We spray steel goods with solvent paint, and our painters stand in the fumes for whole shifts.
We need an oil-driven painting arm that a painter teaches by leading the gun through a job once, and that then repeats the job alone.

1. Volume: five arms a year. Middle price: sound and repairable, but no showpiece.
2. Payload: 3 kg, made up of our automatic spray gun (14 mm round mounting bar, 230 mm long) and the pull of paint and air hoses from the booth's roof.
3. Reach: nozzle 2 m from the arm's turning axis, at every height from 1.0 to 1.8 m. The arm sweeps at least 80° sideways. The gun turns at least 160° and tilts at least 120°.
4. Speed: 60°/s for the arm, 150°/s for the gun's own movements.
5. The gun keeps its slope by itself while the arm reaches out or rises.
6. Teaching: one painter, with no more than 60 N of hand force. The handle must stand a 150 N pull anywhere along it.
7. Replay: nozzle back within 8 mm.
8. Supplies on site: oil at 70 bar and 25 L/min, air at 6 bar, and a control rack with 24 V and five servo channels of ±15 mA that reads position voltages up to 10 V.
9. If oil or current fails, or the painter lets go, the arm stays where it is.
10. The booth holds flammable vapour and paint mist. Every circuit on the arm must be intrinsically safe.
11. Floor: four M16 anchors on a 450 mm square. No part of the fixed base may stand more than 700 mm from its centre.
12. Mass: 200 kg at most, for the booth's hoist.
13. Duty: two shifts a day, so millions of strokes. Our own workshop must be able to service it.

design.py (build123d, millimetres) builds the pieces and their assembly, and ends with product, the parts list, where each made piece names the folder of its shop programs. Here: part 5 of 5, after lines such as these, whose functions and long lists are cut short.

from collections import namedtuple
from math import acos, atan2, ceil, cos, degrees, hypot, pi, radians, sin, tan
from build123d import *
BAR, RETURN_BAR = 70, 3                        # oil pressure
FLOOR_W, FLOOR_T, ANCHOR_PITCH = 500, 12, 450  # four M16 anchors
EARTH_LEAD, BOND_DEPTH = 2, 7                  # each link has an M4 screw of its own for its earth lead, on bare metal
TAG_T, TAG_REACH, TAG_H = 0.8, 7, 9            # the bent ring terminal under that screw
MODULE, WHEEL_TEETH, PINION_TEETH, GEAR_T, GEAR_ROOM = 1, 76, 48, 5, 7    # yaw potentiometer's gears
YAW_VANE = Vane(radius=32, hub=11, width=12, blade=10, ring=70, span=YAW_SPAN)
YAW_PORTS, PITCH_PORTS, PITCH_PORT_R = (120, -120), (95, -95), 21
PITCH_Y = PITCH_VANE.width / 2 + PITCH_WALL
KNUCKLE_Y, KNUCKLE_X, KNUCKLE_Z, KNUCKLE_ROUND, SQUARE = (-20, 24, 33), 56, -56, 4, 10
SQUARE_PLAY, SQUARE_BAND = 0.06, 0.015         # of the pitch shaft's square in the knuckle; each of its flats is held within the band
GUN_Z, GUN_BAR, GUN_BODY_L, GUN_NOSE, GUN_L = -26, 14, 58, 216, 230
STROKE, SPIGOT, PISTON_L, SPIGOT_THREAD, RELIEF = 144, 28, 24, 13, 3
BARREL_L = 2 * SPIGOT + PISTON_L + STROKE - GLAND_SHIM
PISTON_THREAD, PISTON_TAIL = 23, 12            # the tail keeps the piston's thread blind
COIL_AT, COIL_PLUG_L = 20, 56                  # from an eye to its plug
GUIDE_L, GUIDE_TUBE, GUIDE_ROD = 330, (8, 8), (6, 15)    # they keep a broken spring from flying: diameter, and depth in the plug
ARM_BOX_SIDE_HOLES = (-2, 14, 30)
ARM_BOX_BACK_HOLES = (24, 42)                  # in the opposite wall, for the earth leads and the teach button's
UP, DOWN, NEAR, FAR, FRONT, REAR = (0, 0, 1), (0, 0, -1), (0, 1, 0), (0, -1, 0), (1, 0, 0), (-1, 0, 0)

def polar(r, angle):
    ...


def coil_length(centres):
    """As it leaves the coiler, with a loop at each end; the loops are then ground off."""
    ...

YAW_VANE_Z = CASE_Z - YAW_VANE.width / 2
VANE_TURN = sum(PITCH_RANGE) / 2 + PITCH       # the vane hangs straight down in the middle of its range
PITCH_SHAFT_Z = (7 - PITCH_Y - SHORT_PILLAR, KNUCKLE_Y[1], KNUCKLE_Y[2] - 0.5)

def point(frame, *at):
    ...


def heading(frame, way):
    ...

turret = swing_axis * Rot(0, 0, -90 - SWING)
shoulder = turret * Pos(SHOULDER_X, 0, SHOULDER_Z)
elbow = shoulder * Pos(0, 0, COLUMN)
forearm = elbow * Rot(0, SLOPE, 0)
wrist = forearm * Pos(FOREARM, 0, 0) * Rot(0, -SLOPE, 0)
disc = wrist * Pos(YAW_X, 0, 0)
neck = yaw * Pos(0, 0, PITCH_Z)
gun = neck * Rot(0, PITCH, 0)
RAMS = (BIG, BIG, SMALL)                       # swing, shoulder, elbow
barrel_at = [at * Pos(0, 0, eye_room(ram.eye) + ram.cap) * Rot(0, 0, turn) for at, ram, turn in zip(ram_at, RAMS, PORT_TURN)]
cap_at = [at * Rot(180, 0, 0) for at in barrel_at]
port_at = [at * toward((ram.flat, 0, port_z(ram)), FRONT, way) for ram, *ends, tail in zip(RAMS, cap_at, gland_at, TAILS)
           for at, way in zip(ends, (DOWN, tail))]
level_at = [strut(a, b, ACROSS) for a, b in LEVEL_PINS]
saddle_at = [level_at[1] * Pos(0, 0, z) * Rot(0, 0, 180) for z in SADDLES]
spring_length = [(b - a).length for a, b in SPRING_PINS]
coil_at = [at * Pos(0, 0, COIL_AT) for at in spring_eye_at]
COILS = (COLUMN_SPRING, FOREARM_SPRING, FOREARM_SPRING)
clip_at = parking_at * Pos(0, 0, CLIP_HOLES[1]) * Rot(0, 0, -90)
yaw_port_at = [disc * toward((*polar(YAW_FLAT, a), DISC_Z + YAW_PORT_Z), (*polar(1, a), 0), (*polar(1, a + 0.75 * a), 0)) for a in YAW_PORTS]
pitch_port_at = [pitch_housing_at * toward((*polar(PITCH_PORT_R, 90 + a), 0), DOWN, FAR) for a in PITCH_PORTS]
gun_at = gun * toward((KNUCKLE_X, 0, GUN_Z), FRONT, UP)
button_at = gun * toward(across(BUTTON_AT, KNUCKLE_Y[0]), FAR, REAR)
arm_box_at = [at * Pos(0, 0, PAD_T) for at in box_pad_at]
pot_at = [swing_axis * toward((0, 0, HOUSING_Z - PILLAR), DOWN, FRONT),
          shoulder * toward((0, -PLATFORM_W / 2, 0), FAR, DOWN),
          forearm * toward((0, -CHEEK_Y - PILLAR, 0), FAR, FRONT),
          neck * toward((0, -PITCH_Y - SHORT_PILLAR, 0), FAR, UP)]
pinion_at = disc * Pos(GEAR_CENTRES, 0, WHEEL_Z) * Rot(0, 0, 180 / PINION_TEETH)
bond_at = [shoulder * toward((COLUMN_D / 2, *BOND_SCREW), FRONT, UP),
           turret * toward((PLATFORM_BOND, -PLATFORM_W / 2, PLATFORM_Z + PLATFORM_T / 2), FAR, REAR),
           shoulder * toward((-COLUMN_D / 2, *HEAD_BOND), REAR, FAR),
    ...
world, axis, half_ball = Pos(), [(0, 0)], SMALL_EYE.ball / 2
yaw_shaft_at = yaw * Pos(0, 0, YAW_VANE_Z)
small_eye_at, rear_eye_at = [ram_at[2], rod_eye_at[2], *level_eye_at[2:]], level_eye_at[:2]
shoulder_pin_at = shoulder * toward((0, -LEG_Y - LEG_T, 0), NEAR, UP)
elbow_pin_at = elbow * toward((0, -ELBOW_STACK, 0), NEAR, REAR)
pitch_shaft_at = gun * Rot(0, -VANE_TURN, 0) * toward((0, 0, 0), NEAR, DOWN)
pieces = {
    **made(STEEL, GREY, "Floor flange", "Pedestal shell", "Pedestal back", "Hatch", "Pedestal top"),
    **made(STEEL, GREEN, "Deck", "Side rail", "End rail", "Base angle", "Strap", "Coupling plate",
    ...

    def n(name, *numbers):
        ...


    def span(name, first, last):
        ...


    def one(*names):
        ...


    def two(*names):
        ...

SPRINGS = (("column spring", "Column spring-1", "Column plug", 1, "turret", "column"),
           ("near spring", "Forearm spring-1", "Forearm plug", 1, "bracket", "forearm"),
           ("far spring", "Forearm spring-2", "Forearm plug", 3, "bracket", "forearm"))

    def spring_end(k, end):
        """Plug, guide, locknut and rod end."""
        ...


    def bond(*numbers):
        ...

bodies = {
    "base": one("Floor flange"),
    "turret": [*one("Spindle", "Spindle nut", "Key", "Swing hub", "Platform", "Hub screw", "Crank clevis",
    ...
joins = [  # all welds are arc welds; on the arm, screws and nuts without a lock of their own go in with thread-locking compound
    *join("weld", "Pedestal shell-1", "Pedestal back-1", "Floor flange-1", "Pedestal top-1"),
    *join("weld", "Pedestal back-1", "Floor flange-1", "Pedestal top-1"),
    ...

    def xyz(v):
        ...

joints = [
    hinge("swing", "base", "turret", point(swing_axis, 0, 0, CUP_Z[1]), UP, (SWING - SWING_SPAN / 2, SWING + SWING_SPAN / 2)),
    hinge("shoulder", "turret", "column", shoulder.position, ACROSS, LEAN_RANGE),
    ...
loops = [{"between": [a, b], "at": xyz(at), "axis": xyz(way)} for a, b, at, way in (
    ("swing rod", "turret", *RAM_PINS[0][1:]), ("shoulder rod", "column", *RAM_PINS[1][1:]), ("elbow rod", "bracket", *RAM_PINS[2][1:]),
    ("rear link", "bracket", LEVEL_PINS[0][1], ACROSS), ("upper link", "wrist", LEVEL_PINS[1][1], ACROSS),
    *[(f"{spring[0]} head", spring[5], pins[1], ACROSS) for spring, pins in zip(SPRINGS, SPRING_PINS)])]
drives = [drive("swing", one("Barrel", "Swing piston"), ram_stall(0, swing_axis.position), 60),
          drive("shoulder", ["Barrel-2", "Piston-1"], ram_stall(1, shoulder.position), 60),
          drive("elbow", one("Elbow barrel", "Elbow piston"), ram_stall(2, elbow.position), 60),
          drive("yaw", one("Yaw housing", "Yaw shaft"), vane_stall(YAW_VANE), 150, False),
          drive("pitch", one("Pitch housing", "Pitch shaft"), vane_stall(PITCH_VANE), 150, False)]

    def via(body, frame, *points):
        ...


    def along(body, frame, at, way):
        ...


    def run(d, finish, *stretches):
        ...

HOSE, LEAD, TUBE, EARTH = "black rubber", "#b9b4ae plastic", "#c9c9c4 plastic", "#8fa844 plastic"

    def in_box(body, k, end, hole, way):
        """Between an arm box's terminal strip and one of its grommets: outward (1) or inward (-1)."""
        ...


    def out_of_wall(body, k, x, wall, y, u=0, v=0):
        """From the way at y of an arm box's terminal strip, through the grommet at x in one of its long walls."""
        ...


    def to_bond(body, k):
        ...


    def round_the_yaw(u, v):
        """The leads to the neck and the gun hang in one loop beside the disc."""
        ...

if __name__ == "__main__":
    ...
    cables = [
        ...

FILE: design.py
        run(3, LEAD, out_of_wall("forearm", 1, ARM_BOX_BACK_HOLES[1], -1, -21), via("wrist", wrist, (23, -64, 47)), round_the_yaw(-4, 0),
            via("neck", neck, (-52, -113, -33), (-19, -86, -46)), via("gun", gun, (-1, -46, -47)), along("gun", button_at, (6.5, 0, 4.5), REAR)),

        run(EARTH_LEAD, EARTH, out_of_wall("column", 0, ARM_BOX_BACK_HOLES[0], -1, -25), via("column", arm_box_at[0], (38, -49, 20)), to_bond("column", 0)),
        run(EARTH_LEAD, EARTH, out_of_wall("column", 0, ARM_BOX_SIDE_HOLES[2], 1, 25), via("column", shoulder, (46, -52, 205), (24, -68, 100)),
            via("turret", shoulder, (-36, -92, 20), (-52, -98, -62)), to_bond("turret", 1)),
        run(EARTH_LEAD, EARTH, along("column", bond_at[2], (TAG_REACH, 0, TAG_H), UP), via("column", shoulder, (-58, -32, 942)),
            via("bracket", elbow, (-55, -37, -44)), to_bond("bracket", 3)),
        run(EARTH_LEAD, EARTH, in_box("forearm", 1, -1, 0, 1), via("forearm", forearm, (840, -30, 42), (830, -46, 20)), to_bond("forearm", 4)),
        run(EARTH_LEAD, EARTH, out_of_wall("forearm", 1, ARM_BOX_BACK_HOLES[0], -1, -24, *polar(1.3, 110)),
            via("wrist", wrist, (-10, -59, 70), (36, -50, 62), (60, -42, 16)), to_bond("wrist", 5)),
        run(EARTH_LEAD, EARTH, out_of_wall("forearm", 1, ARM_BOX_BACK_HOLES[0], -1, -25, *polar(1.3, 250)), via("wrist", wrist, (-14, -50, 45)),
            round_the_yaw(-2, -4), via("neck", neck, (-56, -104, 15), (-16, -66, 42)), to_bond("neck", 6)),
        run(EARTH_LEAD, EARTH, out_of_wall("forearm", 1, ARM_BOX_BACK_HOLES[0], -1, -23, *polar(1.3, 0)), via("wrist", wrist, (-9, -58, 50)),
            round_the_yaw(-7, -2), via("neck", neck, (-55, -115, -34), (-23, -82, -50)), to_bond("gun", 7)),
    ]

    def flow(mouth, chamber):
        return {"of": "oil", "bar": BAR, "in": xyz(mouth), "out": xyz(chamber), "bore": 2.5}

    flows = [flow(point(port_at[2 * k + end], 0, 0, -4), point(barrel_at[k], ram.bore / 2 - 2, 0, z))
             for k, ram in enumerate(RAMS) for end, z in enumerate((SPIGOT + 0.5, BARREL_L - SPIGOT - 0.5))]
    flows += [flow(point(at, 0, 0, -3), point(disc, *polar(YAW_VANE.radius - 3, a), YAW_VANE_Z)) for at, a in zip(yaw_port_at, YAW_PORTS)]
    flows += [flow(point(at, 0, 0, -3), point(at, 0, 0, -PITCH_Y)) for at in pitch_port_at]

    # ============================================================ order of assembly
    def put(copies, way=None, travel=None, frame=world, **more):
        step = {"put": [copies] if isinstance(copies, str) else list(copies), **more}
        return {**step, "from": xyz(heading(frame, way)), "travel": travel} if way else step

    def group(name, *steps):
        return {"group": name, "steps": list(steps)}

    def sides(near, far, travel, frame=turret):
        return [put(near, NEAR, travel, frame), put(far, FAR, travel, frame)]

    def rings(name, k):
        return [f"{name} outer ring-{k}", f"{name} inner ring-{k}"]

    def eye(size, k):
        return [f"{size} rod end-{k}", f"{size} ball-{k}"]

    def cylinder(k, name, barrel, cap, gland, piston, rod, shim, scraper, bore_seals, rod_seals, buffers, elbows, eyes, locknuts):
        at = barrel_at[k]
        return [group(f"{name} cap", put(cap), put(bore_seals[0], DOWN, 12, cap_at[k]), *[put(ring, UP, 6, at) for ring in buffers[:1]]),
                group(f"{name} gland", put(gland), put(shim, DOWN, 32, at), put(bore_seals[1], DOWN, 12, at),
                      *[put(ring, DOWN, 6, at) for ring in buffers[1:]],
                      put(rod_seals[1], UP, 22, at), put(rod_seals[0], UP, 15, at), put(scraper, UP, 8, at)),
                group(f"{name} piston", put(piston), *[put(seal, way, 26, at) for seal, way in zip(bore_seals[2:], (DOWN, UP))], put(rod, UP, 30, at)),
                group(f"{name} cylinder", put(barrel), put(f"@{name} cap", DOWN, 35, at),
                      put(f"@{name} piston", UP, BARREL_L + PISTON_TAIL, at), put(f"@{name} gland", UP, 380, at),
                      put(locknuts[1], UP, 30, at), put(eyes[1], UP, 25, at), put(locknuts[0], DOWN, 30, at), put(eyes[0], DOWN, 25, at),
                      put(elbows, FRONT, 14, at))]

    def spring_unit(k):
        """Built on the bench; a puller stretches it between its pins."""
        name, coil = SPRINGS[k][:2]
        steps = []
        for end in (0, 1):
            (plug, guide, locknut, _), at = spring_end(k, end), coil_at[2 * k + end]
            steps += [group(f"{name} eye {end}", put(eye("Spring", 2 * k + 1 + end)), put(locknut, UP, 25, at),
                            put(plug, UP, 25, at), put(guide, UP, 20, at))]
        screwed = [put(f"@{name} eye {end}", path=[xyz(heading(at, (0, 0, -z))) for z in (COIL_PLUG_L, GUIDE_L + COIL_PLUG_L)],
                       lead=COILS[k].pitch, at=xyz(at.position)) for end, at in enumerate(coil_at[2 * k:2 * k + 2])]
        return [*steps, group(name, put(coil), *screwed)]

    def pot_group(k, bracket):
        return group(f"pot {k + 1}", put(bracket), put([f"Pot-{k + 1}", f"Pot spindle-{k + 1}"], UP, 30, pot_at[k]),
                     put(f"Pot nut-{k + 1}", DOWN, 30, pot_at[k]), put(f"Lead plug-{k + 1}", UP, 10, pot_at[k]))

    def level_rod(k, name, plugs, locknuts, eyes, *fittings):
        return group(name, put(f"{name.capitalize()}-1"), *[put(plug, way, 20, level_at[k]) for plug, way in zip(plugs, (DOWN, UP))], *fittings,
                     *[put(copy, way, 30, level_at[k]) for pair in (locknuts, eyes) for copy, way in zip(pair, (DOWN, UP))])

    def box_steps(k):
        at, first = arm_box_at[k], 6 * k
        return [put(f"Box pad-{k + 1}", UP, 20, at), put(f"Arm box-{k + 1}", UP, 20, at), put(n("Box pillar", 2 * k + 1, 2 * k + 2), UP, 40, at),
                put(f"Terminal strip-{k + 1}", UP, 40, at), put(n("Strip screw", 2 * k + 1, 2 * k + 2), UP, 40, at),
                put(span("Box grommet", first + 1, first + 3), REAR, 8, at), put(span("Box grommet", first + 4, first + 6), FRONT, 8, at),
                put(span("Box grommet", 3 * k + 13, 3 * k + 15), NEAR, 8, at), put(n("Box grommet", 2 * k + 19, 2 * k + 20), FAR, 8, at),
                put(f"Arm box lid-{k + 1}", UP, 10, at), put(n("Lid screw", 2 * k + 5, 2 * k + 6), UP, 12, at)]

    order = [
        put("Floor flange-1"), put("Pedestal shell-1", UP, 20), put("Pedestal back-1", NEAR, 20), put("Pedestal top-1", UP, 20),
        pot_group(0, "Swing pot bracket-1"),
        group("spindle", put("Spindle-1"), put("Taper cone-1", DOWN, 220)),
        group("swing bearing", put("Bearing housing-1"), put("Taper cup-1", UP, 40), put("Taper cup-2", DOWN, 40),
              put("@spindle", UP, 230), put("Taper cone-2", DOWN, 70), put("Spindle nut-1", DOWN, 50),
              put("Lip seal-1", UP, 120), put(n("Long pillar", 1, 2), DOWN, 10),
              put("@pot 1", DOWN, 25), put(n("Bracket screw", 1, 2), DOWN, 12),
              put("Pot screw-1", FRONT, 12, turret), put("Key-1", FRONT, 12, turret)),
        group("base frame", put("Deck-1"), put(two("Side rail"), DOWN, 20), put(two("End rail"), DOWN, 50),
              put("Strap-1", REAR, 20), put("Coupling plate-1", DOWN, 20),
              put("Strap rib-1", DOWN, 240), put("Outrigger-1", UP, 20), put("Anchor post-1", UP, 45),
              put("Stand half-1", FAR, 20), put("Stand back-1", NEAR, 20), put("Stand top-1", UP, 20),
              put("Air union-1", NEAR, 20), put("Union nut-1", FAR, 20), put(one("Quick coupling", "Return coupling"), REAR, 20),
              put(n("Supply elbow", 3, 4), FRONT, 14), put("@swing bearing", DOWN, 180),
              put(span("Housing screw", 1, 6), UP, 35), put("Earth screw-1", FAR, 15), put(span("Lead bush", 1, 3), UP, 14)),
        put("@base frame", UP, 260), put(two("Strap bolt"), UP, 30), put("Base angle-1", FRONT, 20),
        put(two("Rail bolt"), FRONT, 30), put(two("Angle screw"), UP, 25),
        group("valve block", put("Manifold-1"), put(two("Port plug"), REAR, 14),
              put(span("Bypass valve", 1, 5), DOWN, 10), put(span("Servo valve", 1, 5), DOWN, 10), put("Pilot plug-1", REAR, 8),
              put(span("Valve screw", 1, 20), DOWN, 60), put([*span("Medium elbow", 1, 6), *span("Slim elbow", 1, 4)], UP, 10),
              put(two("Supply elbow"), FRONT, 14)),
        put("@valve block", UP, 100), put(span("Manifold screw", 1, 4), UP, 55), put(span("Lead plug", 7, 11), DOWN, 10),

        put("Stand hatch-1", NEAR, 10), put(span("Stand screw", 1, 6), NEAR, 10), put("Accumulator-1", NEAR, 16),
        group("base box", put("Base box-1"), put(one("Supply socket", "Socket", "Valve socket"), FAR, 16),
              put(span("Socket nut", 1, 3), NEAR, 14), put(two("Duct grommet"), NEAR, 8)),
        put("@base box", FAR, 20), put(span("Board pillar", 1, 4), UP, 50), put("Board-1", UP, 45), put(span("Lid pillar", 1, 4), UP, 45),
        put("Base box lid-1", UP, 10), put(span("Lid screw", 1, 4), UP, 12),
        *cylinder(0, "swing", *one("Barrel", "Cap", "Gland", "Swing piston", "Piston rod", "Gland shim", "Wiper"), span("Bore seal", 1, 3),
                  n("Rod seal", 1, 2), [], two("Large elbow"), (eye("Big", 1), eye("Big", 2)), two("Big locknut")),
        *cylinder(1, "shoulder", "Barrel-2", "Cap-2", "Gland-2", "Piston-1", "Piston rod-2", "Gland shim-2", "Wiper-2", span("Bore seal", 4, 7),
                  n("Rod seal", 3, 4), two("Buffer"), n("Large elbow", 3, 4), (eye("Big", 3), eye("Big", 4)), n("Big locknut", 3, 4)),
        *cylinder(2, "elbow", *one("Elbow barrel", "Elbow cap", "Elbow gland", "Elbow piston", "Elbow piston rod", "Elbow gland shim", "Elbow wiper"),
                  span("Elbow bore seal", 1, 4), two("Elbow rod seal"), two("Elbow buffer"), n("Medium elbow", 7, 8),
                  (eye("Small", 1), eye("Small", 2)), two("Small locknut")),
        group("drum", put("Shoulder drum-1"), put("Shoulder sleeve-1", FAR, 65, turret), put(rings("Shoulder", 1), NEAR, 20, turret),
              put("Drum spacer-1", FAR, 70, turret), put(rings("Shoulder", 2), FAR, 20, turret), put("Short boss-1", NEAR, 12, turret)),
        group("swing frame", put("Platform-1"), put(one("Swing hub", "Crank clevis"), DOWN, 20), put([*two("Foot lug"), "Spring post-1"], UP, 20),
              put("Spring stud-1", NEAR, 32, turret), put(two("Drum dowel"), UP, 20), put("@drum", UP, 20), put(span("Drum screw", 1, 4), DOWN, 35),
              put("@swing cylinder", FAR, 40, turret), put("Crank screw-1", DOWN, 55)),
        put("@swing frame", UP, 110), put("Hub screw-1", UP, 40), put("Anchor clevis-1", REAR, 40), put("Anchor screw-1", UP, 55),
        put("Parking pin-1", UP, 65), put("Parking clip-1", REAR, 32, clip_at),
        put("@shoulder cylinder", UP, 40), put("Lug screw-1", NEAR, 55, turret), put("Lug nut-1", FAR, 20, turret),
        group("column", put("Column front-1"), put("Column back-1", REAR, 20, turret), put("Column foot-1", DOWN, 20),
              put("Column head-1", UP, 20), put(two("Column leg"), DOWN, 20),
              put("Lug pad-1", REAR, 20, turret), put(two("Column lug"), REAR, 20, turret),
              *sides("Fork plate-1", "Fork plate-2", 20), *sides(n("Fork screw", 1, 2), span("Fork screw", 3, 6), 35),
              put("Spring arm-1", NEAR, 10, turret), put("Spring stud-2", NEAR, 32, turret), put(two("Spring arm screw"), NEAR, 40, turret),
              put("Column grommet-1", FRONT, 8, turret), put("Column grommet-2", REAR, 8, turret), *box_steps(0)),
        put("@column", UP, 120), put(two("Shoulder spacer"), FRONT, 100, turret), put("Shoulder pin-1", FAR, 125, turret),
        put("Shoulder washer-1", NEAR, 20, turret), put("Shoulder nut-1", NEAR, 20, turret),
        put("Lug screw-2", NEAR, 55, turret), put("Lug nut-2", FAR, 20, turret),
        pot_group(1, "Shoulder pot bracket-1"), put("@pot 2", FAR, 25, turret), put(two("Plate screw"), FAR, 14, turret),
        put("Pot screw-2", FRONT, 20, shoulder_pin_at),
        group("elbow bracket", put("Elbow bracket-1"), *sides("Elbow hub-1", "Elbow hub-2", 12), put("Spring bar-1", NEAR, 90, turret),
              *sides("Head plate-1", "Head plate-2", 70), *sides("Long boss-1", "Short boss-2", 12),
              *sides(n("Head screw", 1, 2), n("Head screw", 3, 4), 18)),
        *[group(f"cheek {k}", put(f"Cheek-{k}"), put(rings("Elbow", k), way, 22, turret)) for k, way in ((1, FAR), (2, NEAR))],
        group("forearm tip", put("Lower forearm-1"), put(two("Splice strip"), REAR, 120, forearm), put("Tip sleeve-1", NEAR, 60, turret),
              *sides("Wrist bush-1", "Wrist bush-2", 20), put("Wrist pin-1", NEAR, 62, turret),
              *sides("Splice shim-1", "Splice shim-2", 50), put("Forearm grommet-1", UP, 8, forearm), *box_steps(1)),
        group("forearm", put("Upper forearm-1"), put(one("Lug saddle", "Horn saddle"), UP, 20, forearm),
              put(one("Forearm lug", "Horns"), UP, 20, forearm), put(two("Horn rib"), UP, 25, forearm), *sides("Horn sleeve-1", "Horn sleeve-2", 25),
              put("@forearm tip", FRONT, 120, forearm),
              *sides(span("Splice screw", 1, 3), span("Splice screw", 4, 6), 12),
              put("Forearm block-1", REAR, 60, forearm), *sides("@cheek 1", "@cheek 2", 10),
              *sides(span("Cheek screw", 1, 4), span("Cheek screw", 5, 8), 30), *sides(n("Cheek dowel", 1, 2), n("Cheek dowel", 3, 4), 28),
              put("@elbow bracket", REAR, 130, turret)),
        put("@forearm", UP, 110), *sides("Elbow spacer-1", "Elbow spacer-2", 25),
        *sides(rings("Fork", 1), rings("Fork", 2), 16), put("Elbow pin-1", FAR, 135, turret),
        put("Elbow spacer-3", NEAR, 25, turret), put("Elbow nut-1", NEAR, 16, turret),
        *[group(f"rear eye {k}", put(eye("Rear", k)), put(f"Big locknut-{k + 4}", UP, 30, rear_eye_at[k - 1])) for k in (1, 2)],
        level_rod(0, "rear level rod", two("Rear rod plug"), [], ["@rear eye 1", "@rear eye 2"]),
        put("@rear level rod", REAR, 45, turret), put(one("Drum eye screw", "Bracket eye screw"), NEAR, 85, turret), put("Bracket nut-1", FAR, 30, turret),
        put(one("Short spacer", "Long spacer"), FAR, 10, turret), put("@elbow cylinder", FAR, 10, turret),
        put(one("Short eye screw", "Long eye screw"), FAR, 55, turret),
        put(n("Long pillar", 3, 4), FAR, 10, turret), pot_group(2, "Elbow pot bracket-1"),
        put("@pot 3", FAR, 25, turret), put(n("Bracket screw", 3, 4), FAR, 12, turret),
        put("Pot screw-3", FRONT, 20, elbow_pin_at),
        group("pitch cover", put("Pitch cover-1"), put("Vane shaft seal-3", FAR, 5, neck)),
        group("pitch vane", put("Pitch shaft-1"), put("Pitch vane seal-1", FRONT, 18, pitch_shaft_at)),
        pot_group(3, "Pitch pot bracket-1"),
        group("pitch actuator", put("Pitch housing-1"), put("Vane shaft seal-4", NEAR, 22, neck), put(two("Cover dowel"), NEAR, 12, neck),
              put(one("Pitch face seal", "Pitch stop seal"), NEAR, 20, neck), put("@pitch vane", NEAR, 55, neck),
              put("@pitch cover", NEAR, 30, neck), put(span("Cover screw", 1, 6), NEAR, 25, neck),
              *sides(rings("Vane", 3), rings("Vane", 4), 30, neck), *sides("Vane shim-3", "Pitch washer-1", 22, neck), put("Pitch nut-1", FAR, 22, neck),
              put([*two("Short pillar"), *n("Vane elbow", 3, 4)], FAR, 10, neck), put("@pot 4", FAR, 25, neck),
              put(n("Bracket screw", 5, 6), FAR, 12, neck), put("Pot screw-4", FRONT, 6, pitch_shaft_at)),
        group("gear case", put("Gear case-1"), put("Vane shaft seal-1", DOWN, 5), put("Access plug-1", FRONT, 10, disc)),
        group("gear lid", put("Gear lid-1"), put("Wrist block-1", UP, 10), put(two("Block screw"), UP, 45),
              put(one("Yaw pot", "Yaw pot spindle"), UP, 20), put("Lead plug-5", REAR, 10, disc), put("Pot pinion-1", DOWN, 16),
              put("Pinion screw-1", FRONT, 8, pinion_at)),
        group("gun", put("Knuckle-1"), put(one("Gun body", "Gun barrel", "Air cap"), FRONT, 22, gun),
              put(one("Gun screw", "Teach button"), FAR, 16, gun), put("Grip-1", DOWN, 20, gun)),
        group("yaw vane", put("Yaw shaft-1"), put("Yaw vane seal-1", FRONT, 26, yaw_shaft_at)),
        group("wrist", put("Yaw housing-1"), put("Vane shaft seal-2", UP, 18), put(two("Disc dowel"), UP, 12),
              put(one("Yaw face seal", "Yaw stop seal"), UP, 16), put("@yaw vane", UP, 50), put("@gear case", UP, 35),
              put(rings("Vane", 1), UP, 18), put(rings("Vane", 2), DOWN, 28), put("Vane shim-1", UP, 10), put("Vane shim-2", DOWN, 20),
              put("Yaw wheel-1", UP, 10), put("Wheel washer-1", UP, 5), put("Wheel screw-1", UP, 14),
              put("@gear lid", UP, 15), put(span("Disc screw", 1, 6), DOWN, 55),
              *[put(f"Vane elbow-{k + 1}", UP, 10, at) for k, at in enumerate(yaw_port_at)],
              put(["Air valve-1", "Small elbow-3"], UP, 10), put("Lead plug-6", UP, 10),
              put([*two("Air valve screw"), "Small elbow-1", "Air nipple-1"], DOWN, 25), put("Small elbow-2", DOWN, 10),
              *sides("Wrist plate-1", "Wrist plate-2", 2),
              *sides(n("Wrist screw", 2, 3), n("Wrist screw", 5, 6), 20), put("@pitch actuator", DOWN, 20),
              put("Neck pin-1", FRONT, 35, neck), put("@gun", NEAR, 60, neck),
              put("Knuckle washer-1", NEAR, 5, neck), put("Knuckle screw-1", NEAR, 14, neck)),
        put("@wrist", DOWN, 50), *sides("Wrist screw-1", "Wrist screw-4", 20),
        level_rod(1, "upper level rod", two("Rod plug"), n("Small locknut", 3, 4), (eye("Small", 3), eye("Small", 4)),
                  put("Hose saddle-1", DOWN, 150, level_at[1]), put("Hose saddle-2", UP, 440, level_at[1]), put(two("Saddle screw"), REAR, 10, saddle_at[0])),
        put("@upper level rod", UP, 40), put("Eye screw-1", NEAR, 40, turret), put("Wrist post-1", UP, 35),
        put("Post screw-1", NEAR, 90, turret), put("Post nut-1", FAR, 20, turret),
        *[step for k in range(3) for step in spring_unit(k)],
        put("@column spring", NEAR, 30, turret), put("@near spring", UP, 40, forearm), put("@far spring", UP, 40, forearm),
        *sides([*span("Spring screw", 1, 3), "Horn screw-1"], ["Spring screw-4", "Horn screw-2"], 45), *sides("Horn nut-2", "Horn nut-1", 15),
        *[put(copy, UP, 10, at) for k, at in enumerate(bond_at, 1) for copy in bond(k)],
        put(two("Column tie", "Saddle tie"), in_place="tied"), put("Hatch-1", NEAR, 10), put(span("Hatch screw", 1, 6), NEAR, 10),
    ]

    product = {
        "name": "Trallfa hydraulic spray-painting robot",
        "yearly": 5,
        "pieces": pieces, "bodies": bodies, "joins": joins, "joints": joints, "loops": loops, "drives": drives,
        "couples": [{"follows": "yaw pot", "drive": "yaw", "ratio": -WHEEL_TEETH / PINION_TEETH, "between": one("Pot pinion", "Yaw wheel")}],
        "springs": [{"copy": coil, "from": [f"{name} foot", xyz(at.position)], "to": [f"{name} head", xyz(point(at, 0, 0, coil_length(length)))]}
                    for (name, coil, *_), at, length in zip(SPRINGS, coil_at[::2], spring_length)],
        "tools": [{"on": "Knuckle-1", "at": xyz(point(gun_at, 0, 0, GUN_BODY_L)), "payload_kg": 3}],
        "cables": cables, "order": order,
        "tolerances": {
            "Pitch shaft": {"features": [{"at": xyz((*polar((SQUARE - SQUARE_PLAY) / 2, VANE_TURN + 90 * k), sum(PITCH_SHAFT_Z[1:]) / 2)),
                                          "place": SQUARE_BAND} for k in range(4)]},
            # screwed together on a mandrel through both bearing seats, reamed for the dowels, and marked as a set
            "together": [["Cheek", "Upper forearm"], ["Cheek", "Forearm block"], ["Upper forearm", "Forearm block"], ["Pitch housing", "Pitch cover"]]},
        "stands": False, "mounted": ["Floor flange-1"],
        "show": [
            {"move": dict(zip(("swing", "shoulder", "elbow", "yaw", "pitch"), angles)), "seconds": seconds}
            for *angles, seconds in ((-15, 12, 32, -10, -6, 1.2), (55, 12, 32, -60, -6, 1.5), (55, 32, 10, -60, 45, 0.9),
                                     (-15, 32, 10, 10, 45, 1.5), (0, 0, 0, 0, 0, 1.2))],
        "spec": {"grams": 145000,
                 "volts": 24, "flows": flows, "mates": [["Floor flange-1", f"holes {ANCHOR_PITCH}"]],
                 "loads": [*[{"in": copy, "bar": BAR} for copy in (*two("Barrel"), "Elbow barrel-1")], {"on": "Grip-1", "newtons": 150}]},
    }
